Hi, we need a drawer cabinet for the children's wardrobe range: white, with drawers for folded clothes behind a single door, that a five-year-old can use alone. We'd build about 1,500 a year, in batches, and parts and labour have to stay under 130 euros each. It stands in a row with our shelf and hanging modules, so the body has to be 500 mm wide, 560 deep and 1,000 high, not counting door and feet. Modules are joined by 6 mm countersunk bolts, 300 mm behind the front edge, at 42 and 967 mm above the body's underside. All doors in the row stop 3 mm inside the body's sides and 2 mm inside its top and bottom.

I want at least 100 litres of drawer space, and room for a stack of clothes 130 mm high. Expect 8 kg in a drawer, but any of them must take 15 kg. They should come out at least 330 mm, not drop into a child's lap, and open with 30 N or less at 8 kg. They have to pass the door when it stands at a right angle, and the door has to open beside a neighbour's shut one. Families should be able to hang it on either side without drilling. Nothing may stick out of its front.

Floors are up to 4 mm out, and the cabinet must be levelled while it stands in the row. Walls have no skirting, or one of 10 or 20 mm. Keep it under 50 kg so two people can carry it. We'll insist that it's screwed to the wall. Sooner or later a 25 kg child will climb on an open drawer with all the others full and out, and it must not come over.

# The design

The body's outside is fixed, so I work inwards. Two loads matter. One is a drawer with 15 kg in it, right out. The other is the whole cabinet with every drawer full and out, the door open and a 25 kg child on one drawer front. The second decides how it stands and how it is held.

**How many drawers, and how far out**

I choose 16 mm board for the body, which leaves 468 mm between the sides and 968 mm between bottom and top. Four drawers, each 170 mm high at a pitch of 246 mm, leave 76 mm between them. Fingers fit there, so a drawer is pulled by the edge of its front and needs no handle. Five drawers of that height would leave about 17 mm each, too little for a hand. Three of that height would hold only 88 litres. Inside, each of the four measures 418 x 466 mm, with 151 mm above the floor: 29 litres, or 118 in all.

For the runners I weigh full-extension ball slides against single-extension roller runners. Full extension of 500 mm shows the whole drawer, but puts its centre 283 mm ahead of the front feet. A roller runner with 380 mm of travel puts it at 163 mm, and costs less. I take the roller runner, 500 mm long. The next length, 550, would run into the back panel, whose inner face is 541 mm behind the front edge.

The runners are bought, rated 25 kg a pair. A drawer weighs about 4 kg, so 15 kg of contents makes 19 kg, or 186 N. Right out, its centre is 145 mm ahead of the front rollers and the rear rollers are only 100 mm behind them. The rear pair therefore pushes up with 186 x 1.45 = 270 N, and the front pair carries 456 N. Two of each rail's four screws sit near the front for this.

A square tab on the drawer rail meets a square boss on the cabinet rail and ends the outward stroke. The drawer's weight holds it 2 mm deep, so a level pull does not pass it. A bump 30 mm further on is a second stop. The rail's top flange rises 4 mm near its front, so the drawer rolls itself shut over the last 60 mm.

The runners need 12.5 mm a side. I make the drawer 442.5 mm wide, half a millimetre under, so that it never binds. The lowest rail starts 48 mm above the body's underside, because the countersink for the lower joining bolt reaches 46.75 mm. Drawn 9.5 mm wide, it is too small for a common M6 head of 11 to 12 mm, which would reach 47.5 to 48 mm. It must be widened to suit your bolts, and the rail raised if their heads touch it.

**A door among neighbours**

Between two doors in the row there are only 6 mm, which leaves no room for a knuckle hinge outside. I use bought concealed cup hinges, sprung and damped. Their four-bar linkage carries the door forward and inward as it turns. That matters on both sides: the neighbour's door is close, and the moving drawer rails come within 5 mm of the side's inner face.

The hinges sit 260 mm from each end of the body, in the gaps between drawers, with at least 6 mm between plate and drawer. Because they are symmetrical, the door can be turned over and hung on the left, where spare plates are already fitted. The 6.5 kg door pulls on the upper hinge with 6.5 x 9.81 x 247 / 480 = 33 N.

In place of a handle, a finger channel runs along the top edge. It needs a 5 mm lip behind, 8 mm of room and a 5 mm lip in front, so the door is 18 mm thick. The same channel at the bottom serves when the door is turned over. Two clear buffers, 2.2 mm high, take the closing door.

**What keeps it standing**

The front feet are 30 mm behind the front edge, as far forward as stays out of sight. About them, four full drawers (76 kg at 163 mm), the child (25 kg at 408 mm) and the open door give about 240 Nm forwards. The body's 20 kg at 263 mm gives 52 Nm back. The missing 188 Nm goes to two wall screws 0.95 m above the floor, about 100 N each.

Each screw holds a 25 x 3 mm steel angle bracket under the top. With the screw at the low end of its slot the lever is 52 mm, so the bend sees 100 x 52 / 37.5 = 139 MPa, against 235 for plain steel. The slot gives 10 mm up and down for levelling. Spare holes at 10 mm steps let the bracket reach over either skirting.

With every drawer full and out and the child at the door's side, near 80 kg comes on one front foot, too much for an M6 foot rated 50 kg. The feet are therefore M8 studs rated 100 kg, in knock-in inserts. Each has a hexagon socket that a key reaches through the bottom once the lowest drawer is out, so the row need not be moved.

**Board, joints and the shop**

At 1,500 a year in batches, moulds and special tools don't pay. Everything I design is flat board, routed or sawn from sheet. I choose MDF, painted white. Coated particleboard would need an edge-banding step, while MDF's cut edges and the door's finger channel can be painted with the faces.

With 19 mm board for the body and 16 for the drawers, the cabinet would gain about 7 kg and all but reach the weight limit. A 12 mm body board fails too, since the cam fittings need bores 12.5 mm deep. So it is 16 mm for the body and 12 mm for the drawer walls.

Screws through the top would show. I join the body with eight bought cams and eight beech dowels, and put every blind hole that is in a panel's face on its inner side, so each panel is routed in one set-up. Of the body's holes, only those in the sides' ends need a jig. The lower cam bolts are 24 mm and not 34, which keeps those cams just below the lowest rails. The 3 mm back sits in grooves on four edges with 0.5 mm of play in all, and so holds the body square.

Drawer fronts and backs are the same piece. The corners are rebated and mitred, then glued, so no end grain shows. The floor is 6 mm, grooved in all round. Taken as a simple strip between the sides, 15 kg bends it to 2.8 MPa. A 3 mm floor would sag eight times as much.

**Order of assembly**

Rails and hinge plates go on the loose sides. Brackets, bolts and dowels go into the top; inserts, feet, short bolts and dowels into the bottom. The sides stand on the bottom, the back slides down its grooves, the top goes on, and half a turn locks each cam. The body is then levelled, bolted to its neighbours and screwed to the wall. Only after that come the door and the drawers, which are fed in over the front rollers with their fronts raised.

**Check against the brief**

- Body 500 x 560 x 1,000 mm, bolt positions and door margins: met. Countersinks for common M6 heads: missed, to be widened.
- Space: met, 118 litres and 151 mm of height.
- 15 kg in any drawer: met, 19 kg with the drawer against 25 rated.
- Travel: met, 380 mm against 330.
- Not dropping into a lap: missed when the front is lifted. Both stops resist a level pull, but 4 x 9.81 / 2 = 20 N upwards on an empty drawer's front frees the tab. The stronger runners need a catch that lifting can't release.
- 30 N to open: to be tested. I estimate 20 N with 10 kg.
- A five-year-old alone: not shown. The pull that the sprung door needs is to be worked out, and the grip in its 8 mm channel tried with children.
- Drawers past the door: to be tested. I estimate 3.6 mm at a right angle. At the door's 105 degree limit, a drawer pushed fully sideways may have only 1.5 mm.
- Past a neighbour's shut door: to be tested. The estimate is about 0.7 mm, so the hinges must be set with care.
- Either hand without drilling, nothing sticking out: met.
- Levelling: met, 5 mm, from inside.
- Skirting of 0, 10 or 20 mm: met.
- Mass: 42.5 kg as drawn. To be checked again with the stronger runners and the interlock, which together must add less than 7.5 kg.
- Climbing child: missed, because of the runners. The brackets hold by calculation; the plugs are to be tested in real walls. The feet hold: nearly all the weight, about 128 kg, comes on the front two, 64 kg each, and near 80 kg on one if the child hangs at the door's side, against 100 rated. But the climbed drawer's runners are far over their rating and may be damaged, which could drop the drawer and the child. Stronger runners and screws are needed, with no more than 380 mm of travel so that the wall brackets still hold, and clear of the open door. They are to be tested with a full drawer and the child on its front, will cost more and may need wider gaps.
- Unscrewed from the wall, the cabinet falls over with the door open and four loaded drawers out. Fixing is compulsory but can be skipped, so the drawers need an interlock that lets out one at a time; its room and its drag within the 30 N are to be worked out, and a climbing child still needs the wall screws. The model below still has the weak runners, the narrow countersinks and no interlock, and can't be released until all three are put right.
- 130 euros: not costed. Board, paint, bought parts and labour must be priced before release. Roller runners, flat panels without special tools, and one piece for drawer fronts and backs serve it. The stronger runners and the interlock will add to the price.

design.py (build123d, millimetres) builds the pieces and their assembly, and ends with product, the parts list, where each made piece names the folder of its shop programs. Its other words: bodies: what moves as one, the first standing still; joins: how the copies of a body hold; joints: a tree, each at 0 in the pose drawn; stops: copies that meet at the end of a range; loops: pins that close a linkage; couples: gears, screws, belts and cables; order: each copy with the way it comes from, and how far; show: about six seconds of the product at work; stands: false if it is held, hung or bolted down; mounted: what a wall, door or bench holds; carries: the load of its use; yearly: how many are made in a year; spec: the ratings, loads, sizes and flows of such a product.

FILE: design.py
"""Wardrobe module: a white carcass with one door and four inner drawers on roller runners."""
from cmath import phase, rect
from math import acos, degrees, radians, sqrt

from build123d import *


WIDTH, DEPTH, HEIGHT = 500, 560, 1000
BOARD = 16
INNER_W, INNER_H = WIDTH - 2 * BOARD, HEIGHT - 2 * BOARD
LEFT, RIGHT = 1, -1
LINK_D, LINK_Y = 6, 300  # holes for the bolts that join neighbouring modules
LINK_SINK = 9.5  # their heads lie flush inside, the lower one below the lowest rail
LINK_Z = (BOARD + 26, HEIGHT - BOARD - 17)
BACK_T, BACK_INSET = 3, 19  # back panel, and its inner face from the rear edge
BACK_Y = DEPTH - BACK_INSET + BACK_T / 2
BACK_GROOVE_W, BACK_GROOVE_DEEP = 3.5, 7
BACK_PLAY = 0.5  # between the grooves' floors: the close fit holds the carcass square
BACK_W, BACK_H = (size + 2 * BACK_GROOVE_DEEP - BACK_PLAY for size in (INNER_W, INNER_H))
DECK_GROOVE_L = BACK_W + 2 * BACK_GROOVE_W

# Two anti-tip brackets reach from the top through notches in the back, and must be screwed to the wall before use
BRACKET_X = (-160, 160)
BRACKET_W, BRACKET_T, BRACKET_L, BRACKET_H = 25, 3, 100, 65
BRACKET_HOLES, BRACKET_SCREWS = range(50, 100, 10), (50, 70)  # from the wall; the spare holes bridge a skirting of 10 or 20
ANCHOR_DOWN, ANCHOR_SLOT = 45, 20  # the wall screw under the top, and its slot for levelling
ANCHOR_D, ANCHOR_L, PLUG_D, PLUG_L = 5, 50, 8, 40
NOTCH_W = 30
NOTCH_AT = [(x, INNER_H / 2 - ANCHOR_DOWN - ANCHOR_SLOT / 2) for x in BRACKET_X]

# Corner joints: 15 mm cams and 8 x 30 dowels
CAM_Y = (110, DEPTH - 78)
CAM_D, CAM_H, CAM_BORE_DEEP = 15, 12, 12.5
TOP_REACH, BOTTOM_REACH = 34, 24  # bolt lengths; the short ones keep the lower cams below the lowest rails
CAM_TRACK, CAM_THROW, CAM_SLOT = 5.5, 1, 4.4
BOLT_HEAD, BOLT_THREAD, BOLT_THREAD_L, BOLT_PILOT = 6.8, 6.2, 11, 5
DOWEL_Y = (46, DEPTH - 46)
DOWEL_D, DOWEL_L, DOWEL_IN_FACE = 8, 30, 10
GRIP = 0.1  # dowels and inserts are this much larger than their holes

# Feet: M8 studs in flanged knock-in inserts, turned by a hexagon key from inside
FOOT_D, FOOT_H, FOOT_LIFT, FOOT_M, FOOT_PITCH, FOOT_KEY = 30, 7, 5, 8, 1.25, 4
FOOT_AT = [(x, y) for x in (-220, 220) for y in (30, DEPTH - 40)]  # the front pair as far forward as stays out of sight
INSERT_D, INSERT_L, INSERT_FLANGE_D, INSERT_FLANGE_T = 12, 11, 18, 1

# Chipboard screws: diameter, length, height of the head's top over the wood, pilot
SCREW_D, SCREW_L, SCREW_UP, SCREW_PILOT = 3.5, 15, 2, 2.5
SMALL_D, SMALL_L, SMALL_UP, SMALL_PILOT = 3, 12, 1.5, 2
SYSTEM_Y, SYSTEM_PITCH, SYSTEM_D = 37, 32, 5  # the 32 mm cabinet system
EURO_D, EURO_L = 6.3, 13  # system screws for the rails

# Roller runners, 500 long; heights are from the drawer's underside
RUNNER_L, TRAVEL, RUNNER_GAP, STEEL = 500, 380, 12.5, 1
TRACK, RAMP, RAMP_FROM, RAMP_TO = 15, 4, 15, 70  # the flange on the front roller, and its self-closing rise
ROLLER_D, ROLLER_W, ROLLER_OFF, ROLLER_END = 18, 5, 6, 10
AXLE_D, RIVET_D, RIVET_T, BOSS = 5, 8, 0.6, 8  # the front roller stands on a square boss
FRONT_ROLLER = (ROLLER_END, TRACK - ROLLER_D / 2)
REAR_ROLLER = (RUNNER_L - ROLLER_END, STEEL + ROLLER_D / 2)
CATCH_H, CATCH_L = 2, 15  # outward stop: a square-nosed tab, which the drawer's weight holds so deep behind the boss
BUMP_H, BUMP_AFTER = 1, 30  # second stop
ROLLER_PLAY, LIFT_OUT, LIFT_TILT = 1.4, 40, 0.65  # room, gate for the rear roller and tilt that free the drawer
RAIL_SCREW_Y = [SYSTEM_Y + n * SYSTEM_PITCH for n in (0, 1, 7, 13)]  # two at the front carry the open drawer
RAIL_SCREW_Z = 11

# Drawers, lowest first
UNDERSIZE = 0.5  # the runners take a drawer 0 to 1 under their width
DRAWER_W, DRAWER_L, DRAWER_H, WALL = INNER_W - 2 * RUNNER_GAP - UNDERSIZE, 490, 170, 12
DRAWER_Z = [48 + n * 246 for n in range(4)]
DRAWER_OUT = (295, 215, 135, 60)
SETBACK = 2  # shut drawers and runners behind the front edge
MITRE = 5  # mitred lip at each corner
FLOOR_T, FLOOR_Z, FLOOR_GROOVE_W, FLOOR_GROOVE_DEEP = 6, 13, 6.5, 5
FLOOR_PLAY = 1
FLOOR_W, FLOOR_L = (size - 2 * (WALL - FLOOR_GROOVE_DEEP) - FLOOR_PLAY for size in (DRAWER_W, DRAWER_L))
LIP_SCREW_X = (-175, 0, 175)

# Door, with a finger channel at each end so that it can be turned over and hung on the left
SIDE_REVEAL, END_REVEAL, DOOR_T, DOOR_EDGE = 3, 2, 18, 1
DOOR_W, DOOR_H, OVERLAY = WIDTH - 2 * SIDE_REVEAL, HEIGHT - 2 * END_REVEAL, BOARD - SIDE_REVEAL
BUFFER_D, DOOR_GAP = 8, 2.2  # the shut door rests on two clear buffers of this height
BUFFER_AT = [(DOOR_W - OVERLAY / 2, way * (DOOR_H / 2 - 30)) for way in (-1, 1)]
PULL_LIP, PULL_DROP, PULL_DEEP, PULL_BEVEL = 5, 14, 20, 2
REED_W, REED_DEEP = 3, 4  # groove across the middle of the face
DOOR_OPEN, DOOR_MOST = 90, 105

# Concealed hinges: 35 mm cup, screws 48 apart, cross plate on the 32 mm system; the pair carries a 6.5 kg door
HINGE_Z = (260, HEIGHT - 260)
CUP_D, CUP_H, CUP_BORE_DEEP, CUP_X = 35, 11.5, 12.5, 21.5
CUP_SCREWS = [(6, -24), (6, 24)]
PLATE_SCREWS = [(SYSTEM_Y, -SYSTEM_PITCH / 2), (SYSTEM_Y, SYSTEM_PITCH / 2)]
SADDLE_FROM, SADDLE_TO, SADDLE_W, SADDLE_H = 12, 62, 12, 10
CLAMP_X, ARM_H, ARM_W, NOSE_H = 54, 12, 16, 22
POCKET_W, POCKET_FROM = 20, 5.4  # the cup's pocket; its wall toward the door's edge stops the inner link
# Four-bar links, door shut: pin in the arm, bend, pin in the cup, each as (behind the carcass's front, off the side's inner face)
# They carry the door forward and inward, past the next module's door and clear of the drawer rails
OUTER_LINK = ((-10, 19), (-12, -3), (-DOOR_GAP - 4.5, -4.5))
INNER_LINK = ((-1, 18), (-4.5, 1), (-DOOR_GAP - 0.5, -5.5))
OUTER_LINK_W, INNER_LINK_W, STRIP_T, EYE_D, PIN_D = 12, 8, 1.8, 3.8, 2

ON = (Align.CENTER, Align.CENTER, Align.MIN)
UNDER = (Align.CENTER, Align.CENTER, Align.MAX)

# Hole patterns; a row of a table is (what, diameter, depth, places)
PILOT_DEEP, LIP_PILOT_DEEP = SCREW_L - SCREW_UP + 0.5, SMALL_L - SMALL_UP + 0.5
RAIL_SCREW_AT = [(y, z + RAIL_SCREW_Z) for z in DRAWER_Z for y in RAIL_SCREW_Y]
LINK_AT = [(LINK_Y, z) for z in LINK_Z]
PLATE_SCREW_AT = [(y, z + dz) for z in HINGE_Z for y, dz in PLATE_SCREWS]
CAM_AT = [(y, z) for z in (BOARD + BOTTOM_REACH, HEIGHT - BOARD - TOP_REACH) for y in CAM_Y]
BOLT_AT, DOWEL_AT = ([(way * (WIDTH - BOARD) / 2, y) for way in (-1, 1) for y in ys] for ys in (CAM_Y, DOWEL_Y))
BRACKET_SCREW_AT = [(x, DEPTH - y) for x in BRACKET_X for y in BRACKET_SCREWS]
CUP_AT = [(CUP_X, z - HEIGHT / 2) for z in HINGE_Z]
CUP_SCREW_AT = [(x + dx, y + dy) for x, y in CUP_AT for dx, dy in CUP_SCREWS]
DECK_HOLES = [("bolt pilots", BOLT_PILOT, BOLT_THREAD_L + 1, BOLT_AT), ("dowel holes", DOWEL_D - GRIP, DOWEL_IN_FACE + 1, DOWEL_AT)]
TOP_HOLES = [("bracket pilots", SCREW_PILOT, PILOT_DEEP, BRACKET_SCREW_AT), *DECK_HOLES]
BOTTOM_HOLES = [*DECK_HOLES, ("insert holes", INSERT_D, BOARD, FOOT_AT)]
DOOR_HOLES = [("screw pilots", SCREW_PILOT, PILOT_DEEP, CUP_SCREW_AT), ("cup bores", CUP_D, CUP_BORE_DEEP, CUP_AT)]


def side_holes(hand):
    table = [("plate pilots", SCREW_PILOT, PILOT_DEEP, PLATE_SCREW_AT), ("system holes for the rails", SYSTEM_D, EURO_L - STEEL + 0.5, RAIL_SCREW_AT),
             ("module link holes", LINK_D, BOARD, LINK_AT), ("cam bores", CAM_D, CAM_BORE_DEEP, CAM_AT)]
    return [(what, d, deep, [(hand * y, z) for y, z in places]) for what, d, deep, places in table]


def side_end_holes(hand):
    """Bolt and dowel holes in a side's ends: (mouth, direction, depth)."""
    ends = ((BOARD, 1, BOTTOM_REACH), (HEIGHT - BOARD, -1, TOP_REACH))
    return [((hand * y, z, -BOARD / 2), (0, way, 0), deep) for z, way, reach in ends
            for ys, deep in ((CAM_Y, reach - 4), (DOWEL_Y, DOWEL_L - DOWEL_IN_FACE + 1)) for y in ys]


def link_turns(door_angle):
    """How far the hinge's outer and inner link have turned from shut, with the door open by this angle."""
    (a, _, b), (c, _, d) = ([complex(*point) for point in link] for link in (OUTER_LINK, INNER_LINK))
    outer, inner, cup = abs(b - a), abs(d - c), (d - b) * rect(1, radians(door_angle))
    reach = c - cup - a
    pin = a + rect(outer, phase(reach) - acos((outer**2 + abs(reach) ** 2 - inner**2) / (2 * outer * abs(reach))))
    return degrees(phase((pin - a) / (b - a))), degrees(phase((pin + cup - c) / (d - c)))


def make_side(hand):
    """Inner face on z = 0, front edge on x = 0, y up from the carcass's underside."""
    with BuildPart() as side:
        with Locations((hand * DEPTH / 2, HEIGHT / 2)):
            Box(DEPTH, INNER_H, BOARD, align=UNDER)
        with Locations((hand * BACK_Y, HEIGHT / 2)):
            Box(BACK_GROOVE_W, INNER_H, BACK_GROOVE_DEEP, align=UNDER, mode=Mode.SUBTRACT)
        for _, d, deep, places in side_holes(hand):
            with Locations(*places):
                Hole(d / 2, deep)
        with Locations(*[(hand * y, z) for y, z in LINK_AT]):
            Cone(0, LINK_SINK / 2, LINK_SINK / 2, align=UNDER, mode=Mode.SUBTRACT)
        for mouth, way, deep in side_end_holes(hand):
            with Locations(Plane(mouth, z_dir=way)):
                Cylinder(DOWEL_D / 2, deep, align=ON, mode=Mode.SUBTRACT)
    return side.part


def make_deck(holes):
    """Top or bottom: inner face on z = 0, front edge on y = 0."""
    with BuildPart() as deck:
        Box(WIDTH, DEPTH, BOARD, align=(Align.CENTER, Align.MIN, Align.MAX))
        with BuildSketch(), Locations((0, BACK_Y)):
            SlotOverall(DECK_GROOVE_L, BACK_GROOVE_W)
        extrude(amount=-BACK_GROOVE_DEEP, mode=Mode.SUBTRACT)
        for _, d, deep, places in holes:
            with Locations(*places):
                Hole(d / 2, deep)
    return deck.part


def make_top():
    return make_deck(TOP_HOLES)


def make_bottom():
    return make_deck(BOTTOM_HOLES)


def make_back():
    """Inner face on z = 0."""
    with BuildPart() as back:
        Box(BACK_W, BACK_H, BACK_T, align=UNDER)
        with BuildSketch():
            for x, y in NOTCH_AT:
                SlotCenterPoint((x, BACK_H / 2), (x, y), NOTCH_W)
        extrude(amount=-BACK_T, mode=Mode.SUBTRACT)
    return back.part


def make_door():
    """Back face on z = 0, hinge edge on x = 0."""
    with BuildPart() as door:
        Box(DOOR_W, DOOR_H, DOOR_T, align=(Align.MIN, Align.CENTER, Align.MAX))
        end, lip = DOOR_H / 2, PULL_LIP - DOOR_T
        with BuildSketch(Plane.YZ):  # finger channels
            Polygon((end, -PULL_LIP), (end - PULL_DEEP, -PULL_LIP), (end - PULL_DEEP, lip), (end - PULL_DROP - PULL_BEVEL, lip),
                    (end - PULL_DROP, lip - PULL_BEVEL), (end - PULL_DROP, -DOOR_T), (end, -DOOR_T), align=None)
            mirror(about=Plane.YZ)
        extrude(amount=DOOR_W, mode=Mode.SUBTRACT)
        faces = door.faces().filter_by(Axis.Z).sort_by(Axis.Z)
        chamfer(faces[0].edges() + faces[-1].edges(), DOOR_EDGE)
        with Locations((DOOR_W / 2, 0, -DOOR_T)):
            Box(DOOR_W, REED_W, REED_DEEP, align=ON, mode=Mode.SUBTRACT)
        for _, d, deep, places in DOOR_HOLES:
            with Locations(*places):
                Hole(d / 2, deep)
    return door.part


def make_drawer_wall(length, shoulder):
    """Inner face on z = 0, lower edge on y = 0; the inner face stops a shoulder short of each end."""
    with BuildPart() as wall:
        end = length / 2
        with BuildSketch(Plane.XZ):
            Polygon((0, -WALL), (end, -WALL), (end - MITRE, MITRE - WALL), (end - MITRE, 0), (0, 0), align=None)
            with Locations((end - shoulder, MITRE - WALL)):
                Rectangle(WALL, WALL, align=Align.MIN, mode=Mode.SUBTRACT)
            mirror(about=Plane.YZ)
        extrude(amount=-DRAWER_H)
        with Locations((0, FLOOR_Z + FLOOR_GROOVE_W / 2)):
            Box(length, FLOOR_GROOVE_W, FLOOR_GROOVE_DEEP, align=UNDER, mode=Mode.SUBTRACT)
    return wall.part


def make_drawer_end():
    """Front and back are alike."""
    return make_drawer_wall(DRAWER_W, MITRE)


def make_drawer_side():
    with BuildPart() as side:
        add(make_drawer_wall(DRAWER_L, WALL))
        with Locations(*[Location((x, 0, -WALL / 2), (90, 0, 0)) for x in LIP_SCREW_X]):
            Hole(SMALL_PILOT / 2, LIP_PILOT_DEEP)
    return side.part


def make_drawer_bottom():
    with BuildPart() as bottom:
        Box(FLOOR_W, FLOOR_L, FLOOR_T)
    return bottom.part


def make_cabinet_rail(hand):
    """Bought. The carcass side is z = 0, the front end x = 0."""
    flange, top = ROLLER_OFF + ROLLER_W, 2 * STEEL + ROLLER_D + ROLLER_PLAY
    with BuildPart() as rail:
        Box(RUNNER_L, top, flange, align=Align.MIN)
        with Locations((0, STEEL, STEEL)):  # channel, shut at the rear by the inward stop
            Box(RUNNER_L - STEEL, top - 2 * STEEL, flange, align=Align.MIN, mode=Mode.SUBTRACT)
            Box(LIFT_OUT + ROLLER_D, top, flange, align=Align.MIN, mode=Mode.SUBTRACT)
        with Locations(FRONT_ROLLER):
            Cylinder(ROLLER_END, STEEL, align=ON)
            with Locations((0, 0, STEEL)):
                Box(ROLLER_D + 6, ROLLER_D, flange, align=ON, mode=Mode.SUBTRACT)
            Box(BOSS, BOSS, ROLLER_OFF - 0.1, align=ON)
            Cylinder(AXLE_D / 2, flange, align=ON)
            with Locations((0, 0, flange)):
                Cylinder(RIVET_D / 2, RIVET_T, align=UNDER)
        with Locations(*[(y - SETBACK, RAIL_SCREW_Z, STEEL) for y in RAIL_SCREW_Y]):
            Hole(EURO_D / 2 + 0.1)
        if hand == RIGHT:
            mirror(about=Plane.YZ, mode=Mode.REPLACE)
    return rail.part


def make_drawer_rail(hand):
    """Bought. Drawn shut, in the cabinet rail's coordinates."""
    track = [(0, TRACK + RAMP), (RAMP_FROM, TRACK + RAMP), (RAMP_TO, TRACK), (RUNNER_L - ROLLER_D - 6, TRACK)]
    over, hook = ([(x, y + rise) for x, y in reversed(track)] for rise in (STEEL, -2.5))
    catch, catch_low = ROLLER_END + BOSS / 2 + TRAVEL, FRONT_ROLLER[1] + BOSS / 2 - CATCH_H
    bump, web, rim = catch + BUMP_AFTER, RUNNER_GAP - STEEL, ROLLER_OFF - STEEL - 0.5
    with BuildPart() as rail:
        with BuildSketch(Plane.XY.offset(web)):
            Polygon((0, -STEEL), (RUNNER_L, -STEEL), (RUNNER_L, TRACK + STEEL), *over[1:], align=None)
            with Locations((260, TRACK / 2)):  # spare fixing hole
                Circle(1.5, mode=Mode.SUBTRACT)
        extrude(amount=STEEL)
        with BuildSketch(Plane.XY.offset(rim)):  # flange, with the second stop pressed into it
            Polygon(*track, *over, align=None)
            Polygon((bump - BUMP_H, TRACK), (bump, TRACK - BUMP_H), (bump + BUMP_H, TRACK), align=None)
        extrude(amount=web - rim)
        with Locations(Location((205, TRACK, web - 2), (90, 0, 0))):  # tooling hole
            Hole(1.5)
        with BuildSketch(Plane.XY.offset(rim)):  # outward stop; its slanted back lets the drawer in
            Polygon((catch, TRACK), (catch, catch_low), (catch + 3, catch_low), (catch + CATCH_L, TRACK), align=None)
            if hand == RIGHT:  # this side guides: its rim hooks over the front roller
                Polygon(*track, *hook, align=None)
        extrude(amount=STEEL)
        with Locations((0, -STEEL, RUNNER_GAP)):  # lip under the drawer's side
            Box(RUNNER_L, STEEL, WALL - 2, align=Align.MIN)
        with Locations(*[Location((DRAWER_L / 2 + x, -STEEL, RUNNER_GAP + WALL / 2), (90, 0, 0)) for x in LIP_SCREW_X]):
            CounterSinkHole(SMALL_D / 2 + 0.1, SMALL_D - SMALL_UP + STEEL, depth=STEEL, counter_sink_angle=90)
        with Locations((*REAR_ROLLER, web)):  # shouldered rivet
            Cylinder(RIVET_D / 2, web - ROLLER_OFF - ROLLER_W + RIVET_T, align=UNDER)
            Cylinder(AXLE_D / 2, web - ROLLER_OFF, align=UNDER)
        with Locations((*REAR_ROLLER, ROLLER_OFF)):
            Cylinder(RIVET_D / 2, RIVET_T, align=ON)
        if hand == RIGHT:
            mirror(about=Plane.YZ, mode=Mode.REPLACE)
    return rail.part


def make_roller():
    with BuildPart() as roller:
        Cylinder(ROLLER_D / 2, ROLLER_W, align=ON)
        fillet(roller.edges().filter_by(GeomType.CIRCLE), 0.5)
        Hole(AXLE_D / 2 + 0.1)
        with Locations((0, 0, 0), (0, 0, ROLLER_W)):  # the rivet's head lies in a recess
            Cylinder(RIVET_D / 2 + 0.3, 2 * (RIVET_T + 0.1), mode=Mode.SUBTRACT)
    return roller.part


def make_hinge_plate():
    """Bought. The carcass side is z = 0, its front edge x = 0."""
    with BuildPart() as plate:
        with BuildSketch(), Locations((SYSTEM_Y, 0)):
            RectangleRounded(18, SYSTEM_PITCH + 16, 5)
        extrude(amount=SCREW_UP)
        with Locations(((SADDLE_FROM + SADDLE_TO) / 2, 0)):
            Box(SADDLE_TO - SADDLE_FROM, SADDLE_W, SADDLE_H, align=ON)
        with Locations((SADDLE_FROM, 0, SADDLE_H)):  # fork for the arm's adjusting screw
            Box(20, 4, 3, align=UNDER, mode=Mode.SUBTRACT)
        with Locations((CLAMP_X, 0, SADDLE_H)):
            Hole(2, SADDLE_H)
        with Locations(*[(x, y, SCREW_UP) for x, y in PLATE_SCREWS]):
            CounterSinkHole(SCREW_D / 2 + 0.2, SCREW_D, counter_sink_angle=90)
    return plate.part


def make_hinge_arm():
    """Bought. In the plate's coordinates."""
    pins = [link[0] for link in (OUTER_LINK, INNER_LINK)]
    with BuildPart() as arm:
        with BuildSketch(Plane.XZ):
            Polygon((8, 4), (SADDLE_TO, 4), (SADDLE_TO, ARM_H), (38, ARM_H), (2, NOSE_H), (pins[0][0], NOSE_H), (-11, 16.5), align=None)
            with Locations(pins[0]):
                Circle(NOSE_H - pins[0][1])
        extrude(amount=ARM_W / 2, both=True)
        with BuildSketch(Plane.XZ):  # channel: it slides over the saddle, and holds the links between its cheeks
            Polygon((-20, 0), (SADDLE_TO, 0), (SADDLE_TO, SADDLE_H), (36, SADDLE_H), (2, NOSE_H - 1.5), (-6, NOSE_H - 1), (-6, NOSE_H), (-20, NOSE_H), align=None)
        extrude(amount=SADDLE_W / 2 + 0.1, both=True, mode=Mode.SUBTRACT)
        with BuildSketch(Plane.XY.offset(SADDLE_H)):  # slot for the clamp screw, and window
            with Locations((CLAMP_X + 5, 0)):
                SlotCenterToCenter(12, 4.2)
            with Locations((41, 0)):
                RectangleRounded(8, 9, 1.5)
        extrude(amount=NOSE_H, mode=Mode.SUBTRACT)
        with Locations((26, 0, SADDLE_H)):  # side adjusting screw
            Cylinder(3.5, 7, align=ON)
            with Locations((0, 0, 7)):
                Box(4.5, 1, 3, mode=Mode.SUBTRACT)
                Box(1, 4.5, 3, mode=Mode.SUBTRACT)
        with Locations(*[Location((x, 0, z), (90, 0, 0)) for x, z in pins]):  # link rivets
            Cylinder(PIN_D / 2, ARM_W)
            with Locations((0, 0, -ARM_W / 2), (0, 0, ARM_W / 2)):
                Cylinder(EYE_D / 2, 1.4)
    return arm.part


def make_hinge_link(points, width):
    """Bought. A bent strip with an eye at each end; its pin in the arm is the z axis."""
    eye, bend, tip = (Vector(point) - Vector(points[0]) for point in points)
    with BuildPart() as link:
        with BuildSketch():
            with BuildLine():
                FilletPolyline(eye, bend, tip, radius=2)
            trace(line_width=STRIP_T)
            with Locations(tip):
                Circle(EYE_D / 2)
        extrude(amount=width / 2, both=True)
        Cylinder(EYE_D / 2, SADDLE_W)
        with Locations(eye, tip):
            Hole(PIN_D / 2 + 0.05)
    return link.part

def make_hinge_cup():
    """Bought. The door's back face is z = 0."""
    with BuildPart() as cup:
        Cylinder(CUP_D / 2 - 0.15, CUP_H, align=UNDER)
        Cylinder(CUP_D / 2 + 1, 0.8, align=ON)
        with BuildSketch(), Locations((CUP_SCREWS[0][0] + 3, 0)):
            RectangleRounded(20, 62, 6)
        extrude(amount=SCREW_UP)
        with BuildSketch(Plane.XY.offset(0.6 - CUP_H)):  # pocket: narrow for the links, wide for the arm's nose
            for start, width in ((POCKET_FROM - CUP_X, OUTER_LINK_W + 0.2), (-5, POCKET_W)):
                with Locations((start, 0)):
                    Rectangle(CUP_D, width, align=(Align.MIN, Align.CENTER))
            Circle(CUP_D / 2 - 0.75, mode=Mode.INTERSECT)
        extrude(amount=CUP_D, mode=Mode.SUBTRACT)
        with Locations(*[(x, y, SCREW_UP) for x, y in CUP_SCREWS]):
            CounterSinkHole(SCREW_D / 2 + 0.2, SCREW_D, counter_sink_angle=90)
        with Locations(*[Location((off + OVERLAY - CUP_X, 0, behind + DOOR_GAP), (90, 0, 0)) for *_, (behind, off) in (OUTER_LINK, INNER_LINK)]):
            Cylinder(PIN_D / 2, ARM_W)
    return cup.part


def make_buffer():
    """Bought. It sticks on z = 0."""
    with BuildPart() as buffer:
        Cone(BUFFER_D / 2 - 0.5, BUFFER_D / 2, DOOR_GAP, align=UNDER)
        fillet(buffer.edges().sort_by(Axis.Z)[0], 0.7)
    return buffer.part


def make_pan_screw(d, length, head_d, head_h):
    with BuildPart() as screw:
        Cylinder(head_d / 2, head_h, align=ON)
        fillet(screw.edges().sort_by(Axis.Z)[-1], head_h / 2)
        Cylinder(d / 2, length, align=UNDER)
        with Locations((0, 0, head_h)):
            Box(4, 1, 3.6, mode=Mode.SUBTRACT)
            Box(1, 4, 3.6, mode=Mode.SUBTRACT)
    return screw.part


def make_wood_screw(d, length):
    with BuildPart() as screw:
        with BuildSketch(Plane.XZ):
            Polygon((0, 0), (0, -length), (0.15, -length), (d / 2, 1.2 * d - length), (d / 2, -d / 2), (d, 0), align=None)
        revolve(axis=Axis.Z)
        Box(d, 0.8, d * 0.8, mode=Mode.SUBTRACT)
        Box(0.8, d, d * 0.8, mode=Mode.SUBTRACT)
    return screw.part


def make_cam():
    """Bought. Its mouth faces +x; half a turn brings the thick wall behind the bolt's head."""
    with BuildPart() as cam:
        Cylinder(CAM_D / 2, CAM_H, align=UNDER)
        with Locations((CAM_THROW, 0, -3)):
            Cylinder(CAM_TRACK, CAM_H, align=UNDER, mode=Mode.SUBTRACT)
        with Locations((0, 0, -BOARD / 2)):  # slot for the neck
            Box(CAM_D, CAM_D, CAM_SLOT, align=(Align.CENTER, Align.MIN, Align.CENTER), mode=Mode.SUBTRACT)
            Box(CAM_D, BOLT_HEAD, CAM_SLOT, mode=Mode.SUBTRACT)
        with Locations((CAM_D / 2, 0, -4)):  # mouth
            Box(CAM_D, BOLT_HEAD + 0.6, CAM_H, align=UNDER, mode=Mode.SUBTRACT)
        Box(7.5, 1.3, 4.4, mode=Mode.SUBTRACT)
        Box(1.3, 7.5, 4.4, mode=Mode.SUBTRACT)
    return cam.part


def make_cam_bolt(reach):
    """Bought. Its collar seats on z = 0, and its head bears on the cam's track."""
    head = reach + CAM_THROW - sqrt(CAM_TRACK**2 - (BOLT_HEAD / 2) ** 2 + (CAM_SLOT / 2) ** 2)
    with BuildPart() as bolt:
        Cylinder(BOLT_THREAD / 2, BOLT_THREAD_L, align=UNDER)
        Cylinder(3.75, 1.5, align=ON)
        Cylinder(3, head - 5, align=ON)
        Cylinder(2, head, align=ON)
        with Locations((0, 0, head)):
            Cylinder(BOLT_HEAD / 2, 2.5, align=ON)
        with Locations((0, 0, head + 2.5)):
            Box(4, 1, 3.6, mode=Mode.SUBTRACT)
            Box(1, 4, 3.6, mode=Mode.SUBTRACT)
    return bolt.part


def make_dowel():
    """Bought. Its flutes are left plain."""
    with BuildPart() as dowel:
        with Locations((0, 0, -DOWEL_IN_FACE)):
            Cylinder(DOWEL_D / 2, DOWEL_L, align=ON)
        chamfer(dowel.edges().filter_by(GeomType.CIRCLE), 1)
    return dowel.part


def make_insert():
    """Bought. Its flange bears on the underside, z = 0; the shank's barbs are left plain."""
    with BuildPart() as insert:
        Cylinder((INSERT_D + GRIP) / 2, INSERT_L, align=ON)
        Cylinder(INSERT_FLANGE_D / 2, INSERT_FLANGE_T, align=UNDER)
        Hole(FOOT_M / 2)
    return insert.part


def make_foot():
    """Bought. It stands on z = 0; the plastic pad and its steel stud are one solid."""
    with BuildPart() as foot:
        Cylinder(FOOT_D / 2, FOOT_H - INSERT_FLANGE_T, align=ON)
        fillet(foot.edges().filter_by(GeomType.CIRCLE), 1.5)
        Cylinder(FOOT_M / 2, FOOT_H + INSERT_L, align=ON)
        with BuildSketch(Plane.XY.offset(FOOT_H + INSERT_L)):
            RegularPolygon(FOOT_KEY / 2, 6, major_radius=False)
        extrude(amount=-4, mode=Mode.SUBTRACT)
    return foot.part


def make_wall_bracket():
    """Bought. One leg lies on the top's inner face, z = 0, the other on the wall, y = 0."""
    corner = (Align.CENTER, Align.MAX, Align.MIN)
    with BuildPart() as bracket:
        Box(BRACKET_W, BRACKET_L, BRACKET_H, align=corner)
        with Locations((0, -BRACKET_T, BRACKET_T)):
            Box(BRACKET_W, BRACKET_L, BRACKET_H, align=corner, mode=Mode.SUBTRACT)
        fillet(bracket.edges().filter_by(Axis.X).sort_by_distance((0, 0, 0))[1], BRACKET_T)
        fillet(bracket.edges().filter_by(Axis.X).sort_by_distance((0, 0, 0))[0], 2 * BRACKET_T)
        with Locations(*[(0, -y, BRACKET_T) for y in BRACKET_HOLES]):
            CounterSinkHole(SCREW_D / 2 + 0.2, SCREW_D, counter_sink_angle=90)
        with BuildSketch(Plane.XZ), Locations((0, ANCHOR_DOWN)):
            SlotCenterToCenter(ANCHOR_SLOT, ANCHOR_D + 0.5, rotation=90)
        extrude(amount=BRACKET_T, mode=Mode.SUBTRACT)
    return bracket.part


def make_wall_plug():
    """Bought. The wall's face is z = 0; its slits and barbs are left plain."""
    with BuildPart() as plug:
        Cylinder(PLUG_D / 2, PLUG_L, align=UNDER)
        Hole(ANCHOR_D / 2)
    return plug.part


# Places
HANDS = (LEFT, RIGHT)
SIDE = {hand: Plane((-hand * INNER_W / 2, 0, FOOT_H), (0, hand, 0), (hand, 0, 0)).location for hand in HANDS}
BOTTOM = Pos(0, 0, FOOT_H + BOARD)
TOP = Location((0, 0, FOOT_H + HEIGHT - BOARD), (0, 180, 0))
CAMS = [SIDE[hand] * Pos(hand * y, z) * Rot(0, 0, 90 if z < HEIGHT / 2 else -90) for hand in HANDS for y, z in CAM_AT]
PLATES = [SIDE[hand] * Pos(0, z) * Rot(0, 0, 90 - 90 * hand) for hand in HANDS for z in HINGE_Z]
ANCHORS = [TOP * Location((x, DEPTH, ANCHOR_DOWN), (90, 0, 0)) for x in BRACKET_X]
HINGES = [Location((INNER_W / 2, 0, FOOT_H + z), 90) for z in HINGE_Z]
OUTER_LINKS, INNER_LINKS = ([place * Location(link[0], turn) for place in HINGES] for link, turn in zip((OUTER_LINK, INNER_LINK), link_turns(DOOR_OPEN)))
OUTER_PINS, INNER_PINS = ([(place * Pos(Vector(link[2]) - Vector(link[0]))).position for place in places] for link, places in ((OUTER_LINK, OUTER_LINKS), (INNER_LINK, INNER_LINKS)))
DOOR_SHUT = Plane((WIDTH / 2 - SIDE_REVEAL, -DOOR_GAP, FOOT_H + HEIGHT / 2), (-1, 0, 0), (0, 1, 0)).location
DOOR = Location(OUTER_PINS[0], DOOR_OPEN) * Pos(-(HINGES[0] * Pos(OUTER_LINK[2])).position) * DOOR_SHUT
DRAWERS = [Pos(0, SETBACK + DRAWER_L / 2 - out, FOOT_H + z) for z, out in zip(DRAWER_Z, DRAWER_OUT)]
FIXED = {hand: [SIDE[hand] * Pos(hand * SETBACK, z) for z in DRAWER_Z] for hand in HANDS}
MOVING = {hand: [Pos(hand * UNDERSIZE / 2, -out) * place for place, out in zip(FIXED[hand], DRAWER_OUT)] for hand in HANDS}
ROLLERS = {hand: [place * Pos(hand * x, y, ROLLER_OFF) for places, (x, y) in ((FIXED, FRONT_ROLLER), (MOVING, REAR_ROLLER)) for place in places[hand]] for hand in HANDS}
DRAWER_ENDS = [place * Rot(0, 0, turn) * Location((0, DRAWER_L / 2 - WALL, 0), (90, 0, 0)) for place in DRAWERS for turn in (180, 0)]
DRAWER_SIDES = [place * Rot(0, 0, turn) * Location((0, DRAWER_W / 2 - WALL, 0), (90, 0, 0)) for place in DRAWERS for turn in (90, -90)]

if __name__ == "__main__":
    cam, bolt, short_bolt, dowel = make_cam(), make_cam_bolt(TOP_REACH), make_cam_bolt(BOTTOM_REACH), make_dowel()
    insert, foot, bracket, plug, buffer = make_insert(), make_foot(), make_wall_bracket(), make_wall_plug(), make_buffer()
    drawer_end, drawer_side, drawer_bottom = make_drawer_end(), make_drawer_side(), make_drawer_bottom()
    cabinet_rail, drawer_rail = ({hand: make(hand) for hand in HANDS} for make in (make_cabinet_rail, make_drawer_rail))
    roller, plate, arm, cup = make_roller(), make_hinge_plate(), make_hinge_arm(), make_hinge_cup()
    outer_link, inner_link = make_hinge_link(OUTER_LINK, OUTER_LINK_W), make_hinge_link(INNER_LINK, INNER_LINK_W)
    screw, small_screw = make_wood_screw(SCREW_D, SCREW_L), make_wood_screw(SMALL_D, SMALL_L)
    clamp_screw, rail_screw, wall_screw = make_pan_screw(4, 8, 8, 3.1), make_pan_screw(EURO_D, EURO_L, 9, 2), make_pan_screw(ANCHOR_D, ANCHOR_L, 10, 3.5)
    assembly = Compound(children=[
        BOTTOM * make_bottom(),  # Bottom-1
        TOP * make_top(),  # Top-1
        SIDE[LEFT] * make_side(LEFT),  # Left side-1
        SIDE[RIGHT] * make_side(RIGHT),  # Right side-1
        Location((0, DEPTH - BACK_INSET, FOOT_H + HEIGHT / 2), (90, 0, 0)) * make_back(),  # Back-1
        *[TOP * Pos(at) * bolt for at in BOLT_AT],  # Cam bolt
        *[BOTTOM * Pos(at) * short_bolt for at in BOLT_AT],  # Short cam bolt
        *[deck * Pos(at) * dowel for deck in (BOTTOM, TOP) for at in DOWEL_AT],  # Dowel
        *[place * cam for place in CAMS],  # Cam
        *[Pos(x, y, FOOT_H) * insert for x, y in FOOT_AT],  # Foot insert
        *[Pos(at) * foot for at in FOOT_AT],  # Foot
        *[TOP * Pos(x, DEPTH) * bracket for x in BRACKET_X],  # Wall bracket
        *[TOP * Pos(x, y, BRACKET_T) * screw for x, y in BRACKET_SCREW_AT],  # Bracket screw
        *[place * plug for place in ANCHORS],  # Wall plug
        *[place * Pos(0, 0, BRACKET_T) * wall_screw for place in ANCHORS],  # Wall screw
        *[place * drawer_end for place in DRAWER_ENDS],  # Drawer end
        *[place * drawer_side for place in DRAWER_SIDES],  # Drawer side
        *[place * Pos(0, 0, FLOOR_Z + FLOOR_T / 2) * drawer_bottom for place in DRAWERS],  # Drawer bottom
        *[place * cabinet_rail[LEFT] for place in FIXED[LEFT]],  # Left cabinet rail
        *[place * cabinet_rail[RIGHT] for place in FIXED[RIGHT]],  # Right cabinet rail
        *[place * drawer_rail[LEFT] for place in MOVING[LEFT]],  # Left drawer rail
        *[place * drawer_rail[RIGHT] for place in MOVING[RIGHT]],  # Right drawer rail
        *[place * roller for place in ROLLERS[LEFT]],  # Left roller
        *[place * roller for place in ROLLERS[RIGHT]],  # Right roller
        *[SIDE[hand] * Pos(hand * y, z, STEEL) * rail_screw for hand in HANDS for y, z in RAIL_SCREW_AT],  # Rail screw
        *[SIDE[hand] * Pos(hand * y, z, SCREW_UP) * screw for hand in HANDS for y, z in PLATE_SCREW_AT],  # Plate screw
        *[place * Location((x, -SMALL_UP, -WALL / 2), (90, 0, 0)) * small_screw for place in DRAWER_SIDES for x in LIP_SCREW_X],  # Drawer screw
        DOOR * make_door(),  # Door-1
        *[place * plate for place in PLATES],  # Hinge plate
        *[place * arm for place in PLATES[2:]],  # Hinge arm
        *[place * Pos(CLAMP_X, 0, ARM_H) * clamp_screw for place in PLATES[2:]],  # Hinge clamp screw
        *[place * outer_link for place in OUTER_LINKS],  # Outer hinge link
        *[place * inner_link for place in INNER_LINKS],  # Inner hinge link
        *[DOOR * Pos(at) * cup for at in CUP_AT],  # Hinge cup
        *[DOOR * Pos(x, y, SCREW_UP) * screw for x, y in CUP_SCREW_AT],  # Cup screw
        *[DOOR * Pos(at) * Rot(180, 0, 0) * buffer for at in BUFFER_AT],  # Door buffer
    ])


def copies(name, first, count):
    return [f"{name}-{n}" for n in range(first, first + count)]


def put(names, way, travel=40):
    return {"put": names, "from": way, "travel": travel}


def thread(male, d, pitch, start, end, x=0):
    return {"male": male, "d": d, "pitch": pitch, "from": [x, 0, start], "to": [x, 0, end]}


NAME = {LEFT: "Left", RIGHT: "Right"}
UP, DOWN = [0, 0, 1], [0, 0, -1]
HINGE = {"bought": "slide-on concealed hinge, 35 mm cup, full overlay, sprung and damped, 105 deg", "material": "mild steel", "finish": "nickel-plated steel"}
pieces = {name: {"folder": name.lower().replace(" ", "_"), "material": "MDF", "finish": "white paint"}
          for name in ("Bottom", "Top", "Left side", "Right side", "Back", "Door", "Drawer end", "Drawer side", "Drawer bottom")}
pieces |= {
    "Cam": {"bought": "cabinet cam fitting 15 x 12, board 16, for bolt 24 or 34, zinc", "material": "zinc", "finish": "zinc", "grams": 7.4},
    "Cam bolt": {"bought": "cam connector bolt 34, wood thread, 5 mm hole, for 15 mm cam", "material": "zinc steel", "finish": "zinc steel", "grams": 8.7,
                 "threads": [thread(True, BOLT_THREAD, -2.2, 0, -BOLT_THREAD_L)]},
    "Short cam bolt": {"bought": "cam connector bolt 24, wood thread, 5 mm hole, for 15 mm cam", "material": "zinc steel", "finish": "zinc steel", "grams": 6.5,
                       "threads": [thread(True, BOLT_THREAD, -2.2, 0, -BOLT_THREAD_L)]},
    "Dowel": {"bought": "beech dowel pin 8 x 30", "material": "beech", "finish": "beech", "grams": 1},
    "Foot insert": {"bought": "barbed knock-in insert M8 x 12, flanged, for a 12 mm hole", "material": "zinc steel", "finish": "zinc steel", "grams": 7,
                    "threads": [thread(False, FOOT_M, FOOT_PITCH, -INSERT_FLANGE_T, INSERT_L)]},
    "Foot": {"bought": "levelling glide M8 x 12, base 30 x 6, steel stud with 4 mm hexagon socket, 100 kg", "material": "PA6", "finish": "grey plastic", "grams": 11,
             "threads": [thread(True, FOOT_M, FOOT_PITCH, FOOT_H - INSERT_FLANGE_T, FOOT_H + INSERT_L)]},
    "Wall bracket": {"bought": "slotted steel angle bracket 100 x 65 x 25 x 3", "material": "mild steel S235", "finish": "zinc steel", "grams": 88},
    "Wall plug": {"bought": f"nylon wall plug {PLUG_D} x {PLUG_L}", "material": "PA6", "finish": "grey plastic", "grams": 1.2,
                  "threads": [thread(False, ANCHOR_D, 2.2, 0, -PLUG_L)]},
    "Wall screw": {"bought": f"pan-head chipboard screw {ANCHOR_D} x {ANCHOR_L}", "material": "zinc steel", "finish": "zinc steel", "grams": 6,
                   "threads": [thread(True, ANCHOR_D, 2.2, 0, -ANCHOR_L)]},
    "Bracket screw": {"bought": f"WOOD {SCREW_D}x{SCREW_L}"},
    "Hinge plate": {**HINGE, "bought": "cross mounting plate for a slide-on concealed hinge, 32 mm", "grams": 18, "threads": [thread(False, 4, 0.7, 0, SADDLE_H, CLAMP_X)]},
    "Hinge arm": {**HINGE, "grams": 40},
    "Outer hinge link": {**HINGE, "grams": 5},
    "Inner hinge link": {**HINGE, "grams": 3},
    "Hinge cup": {**HINGE, "grams": 19},
    "Hinge clamp screw": {"bought": "ISO7045 M4x8"},
    "Door buffer": {"bought": f"self-adhesive door buffer {BUFFER_D} x {DOOR_GAP}", "material": "TPU", "finish": "clear", "grams": 0.1},
    "Rail screw": {"bought": f"Euro system screw {EURO_D} x {EURO_L}, flat pan head, for a 5 mm hole", "material": "zinc steel", "finish": "zinc steel", "grams": 3,
                   "threads": [thread(True, EURO_D, -1.8, 0, -EURO_L)]},
    "Plate screw": {"bought": f"WOOD {SCREW_D}x{SCREW_L}"},
    "Cup screw": {"bought": f"WOOD {SCREW_D}x{SCREW_L}"},
    "Drawer screw": {"bought": f"WOOD {SMALL_D}x{SMALL_L}"}}
bodies = {"carcass": [], "door": ["Door-1", *copies("Hinge cup", 1, 2), *copies("Cup screw", 1, 4), *copies("Door buffer", 1, 2)]}
joins, joints, loops, stops, couples, order = [], [], [], [], [], []

# Runners and hinge plates are screwed to the loose sides
for k, hand in enumerate(HANDS):
    runner, inward = f"self-closing bottom-fix roller runner {RUNNER_L}, {NAME[hand].lower()}, stroke {TRAVEL}, double stop, 25 kg a pair", [hand, 0, 0]
    for rail in ("cabinet rail", "drawer rail"):
        pieces[f"{NAME[hand]} {rail}"] = {"bought": runner, "material": "mild steel S235", "finish": "#e9e2cb paint", "grams": 160}
    pieces[f"{NAME[hand]} roller"] = {"bought": runner, "material": "PA6", "finish": "#e4dcc4 plastic", "grams": 2}
    order.append({"group": f"{NAME[hand].lower()} side", "steps": [
        {"put": [f"{NAME[hand]} side-1"]}, *[put([f"{NAME[hand]} cabinet rail-{n}", f"{NAME[hand]} roller-{n}"], inward) for n in range(1, 5)],
        put(copies("Rail screw", 1 + len(RAIL_SCREW_AT) * k, len(RAIL_SCREW_AT)), inward),
        put(copies("Hinge plate", 1 + 2 * k, 2), inward), put(copies("Plate screw", 1 + 4 * k, 4), inward)]})

# Carcass; each cam goes in with its mouth to the bolt and is locked by half a turn
order += [{"group": "top", "steps": [{"put": ["Top-1"]}, put(copies("Cam bolt", 1, 4), DOWN), put(copies("Dowel", 5, 4), DOWN),
                                     put(copies("Wall bracket", 1, 2), DOWN), put(copies("Bracket screw", 1, 4), DOWN)]},
          {"put": ["Bottom-1"]}, put(copies("Foot insert", 1, 4), DOWN), put(copies("Foot", 1, 4), DOWN),
          put(copies("Short cam bolt", 1, 4), UP), put(copies("Dowel", 1, 4), UP), put(["@left side"], UP, 60), put(["@right side"], UP, 60),
          put(["Back-1"], UP, HEIGHT), put(["@top"], UP, 80)]
for n, place in enumerate(CAMS):
    inward = [HANDS[n // 4], 0, 0]
    order.append({**put([f"Cam-{n + 1}"], inward), "turn": {"at": place.position, "axis": inward, "angle": 180}})
# The dowels are tapped in dry, and are captive in their blind holes once the cams are locked
joins += [[dowel, deck, "press"] for first, deck in ((1, "Bottom-1"), (5, "Top-1")) for dowel in copies("Dowel", first, 4)]

# Feet; the key reaches each through the bottom with the lowest drawer out. They have no stop. In use the carcass rises and the foot stays on the floor
for n, at in enumerate(FOOT_AT, 1):
    joins.append([f"Foot insert-{n}", "Bottom-1", "press"])
    bodies[f"foot {n}"] = [f"Foot-{n}"]
    joints.append({"name": f"level {n}", "type": "screw", "on": "carcass", "moves": f"foot {n}", "at": [*at, FOOT_H], "axis": DOWN,
                   "pitch": FOOT_PITCH, "range": [0, 360 * FOOT_LIFT / FOOT_PITCH]})

# The feet carry the cabinet and the wall keeps it from tipping: it is levelled and screwed to the wall before door and drawers go in
order += [put(copies("Wall plug", 1, 2), [0, 1, 0]), put(copies("Wall screw", 1, 2), [0, -1, 0], 60)]

# Door; the hinges' springs hold it shut, and past their reach it stays where it is left
# Its joint is the lower hinge's outer pin, which turns by the door's 0 to 105 degrees and the link's swing together
SHUT = {f"drawer {n}": -out for n, out in enumerate(DRAWER_OUT, 1)}
PIN_SHUT, PIN_MOST = (angle - DOOR_OPEN - link_turns(angle)[0] + link_turns(DOOR_OPEN)[0] for angle in (0, DOOR_MOST))
for name, places, pins in (("Outer", OUTER_LINKS, OUTER_PINS), ("Inner", INNER_LINKS, INNER_PINS)):
    for n, (place, pin) in enumerate(zip(places, pins), 1):
        link = f"{name.lower()} link {n}"
        bodies[link] = [f"{name} hinge link-{n}"]
        joints.append({"name": link, "type": "hinge", "on": "carcass", "moves": link, "at": place.position, "axis": UP})
        if link != "outer link 1":
            loops.append({"between": [link, "door"], "at": pin, "axis": UP})
joints.append({"name": "door", "type": "hinge", "on": "outer link 1", "moves": "door", "at": OUTER_PINS[0], "axis": UP,
               "range": [PIN_SHUT, PIN_MOST], "after": SHUT, "holds_by": ["Outer hinge link-1", "Hinge cup-1"]})
stops += [{"joint": "door", "at": PIN_SHUT, "between": ["Door buffer-1", "Left side-1"]},
          {"joint": "door", "at": PIN_MOST, "between": ["Hinge cup-1", "Inner hinge link-1"]}]
joins += [[buffer, "Door-1", "glue"] for buffer in copies("Door buffer", 1, 2)]
order += [{"group": "door", "steps": [
    {"put": ["Door-1"]}, *[put([f"{part}-{n}" for part in ("Hinge cup", "Outer hinge link", "Inner hinge link", "Hinge arm")], [-1, 0, 0]) for n in (1, 2)],
    put(copies("Cup screw", 1, 4), [-1, 0, 0]), put(copies("Door buffer", 1, 2), [-1, 0, 0])]},
    put(["@door"], [0, -1, 0], 80), put(copies("Hinge clamp screw", 1, 2), [-1, 0, 0])]

# Drawers; each is tilted and lifted over its stops, and then over its front rollers, to go in or out
# The rollers drive nothing: they are idlers that the drawer's weight presses onto the rails
for n, out in enumerate(DRAWER_OUT, 1):
    drawer, floor = f"drawer {n}", f"Drawer bottom-{n}"
    ends, sides, screws = copies("Drawer end", 2 * n - 1, 2), copies("Drawer side", 2 * n - 1, 2), copies("Drawer screw", 6 * n - 5, 6)
    bodies[drawer] = [floor, *ends, *sides, *screws, f"Left drawer rail-{n}", f"Right drawer rail-{n}"]
    joins += [[end, side, "glue"] for end in ends for side in sides] + [[floor, wall, "glue"] for wall in ends + sides]
    joints.append({"name": drawer, "type": "slide", "on": "carcass", "moves": drawer, "at": DRAWERS[n - 1].position, "axis": [0, -1, 0], "range": [-out, TRAVEL - out]})
    stops += [{"joint": drawer, "at": -out, "between": [f"Left roller-{n + 4}", f"Left cabinet rail-{n}"]},
              {"joint": drawer, "at": TRAVEL - out, "between": [f"Left drawer rail-{n}", f"Left cabinet rail-{n}"]}]
    for hand in HANDS:
        for k, on in ((n, "carcass"), (n + 4, drawer)):
            wheel = f"{NAME[hand].lower()} roller {k}"
            bodies[wheel] = [f"{NAME[hand]} roller-{k}"]
            joints.append({"name": wheel, "type": "hinge", "on": on, "moves": wheel, "at": ROLLERS[hand][k - 1].position, "axis": [1, 0, 0]})
            track = f"{NAME[hand]} {'drawer' if k == n else 'cabinet'} rail-{n}"
            couples.append({"follows": wheel, "drive": drawer, "between": [*bodies[wheel], track], "friction": True})
    order += [{"group": drawer, "steps": [
        {"put": [floor]}, put(ends[:1], [0, -1, 0]), put(ends[1:], [0, 1, 0]), put(sides[:1], [-1, 0, 0]), put(sides[1:], [1, 0, 0]),
        *[put([f"{NAME[hand]} drawer rail-{n}", f"{NAME[hand]} roller-{n + 4}"], [-hand, 0, 0]) for hand in HANDS], put(screws, DOWN)]},
        {"put": ["@" + drawer], "turn": {"at": ROLLERS[LEFT][n + 3].position, "axis": [-1, 0, 0], "angle": LIFT_TILT},
         "path": [[0, out - TRAVEL + 1, 0], [0, 0, ROLLER_PLAY - 0.1], [0, TRAVEL - 1 + LIFT_OUT - REAR_ROLLER[0], 0], [0, 0, TRACK], [0, -100, 0]]}]

product = {
    "name": "Wardrobe cabinet with a door and four inner drawers",
    "yearly": 1500,
    "pieces": pieces, "bodies": bodies, "joins": joins, "joints": joints, "loops": loops, "stops": stops, "couples": couples, "order": order,
    "stands": False, "mounted": copies("Wall plug", 1, 2),
    "carries": [{"on": [f"Drawer bottom-{n}"], "newtons": 100} for n in range(1, 5)],
    "show": [{"move": SHUT, "seconds": 1.2}, {"move": {"door": PIN_SHUT}, "seconds": 1.3}, {"move": {"door": 0}, "seconds": 1.3},
             {"move": {"drawer 3": TRAVEL - DRAWER_OUT[2]}, "seconds": 1.1}, {"move": dict.fromkeys(SHUT, 0), "seconds": 1.1}],
    "spec": {"grams": 42500, "mates": [["Hinge plate-3", "holes 32"]], "loads": [{"on": "Drawer bottom-1", "newtons": 200}]}}
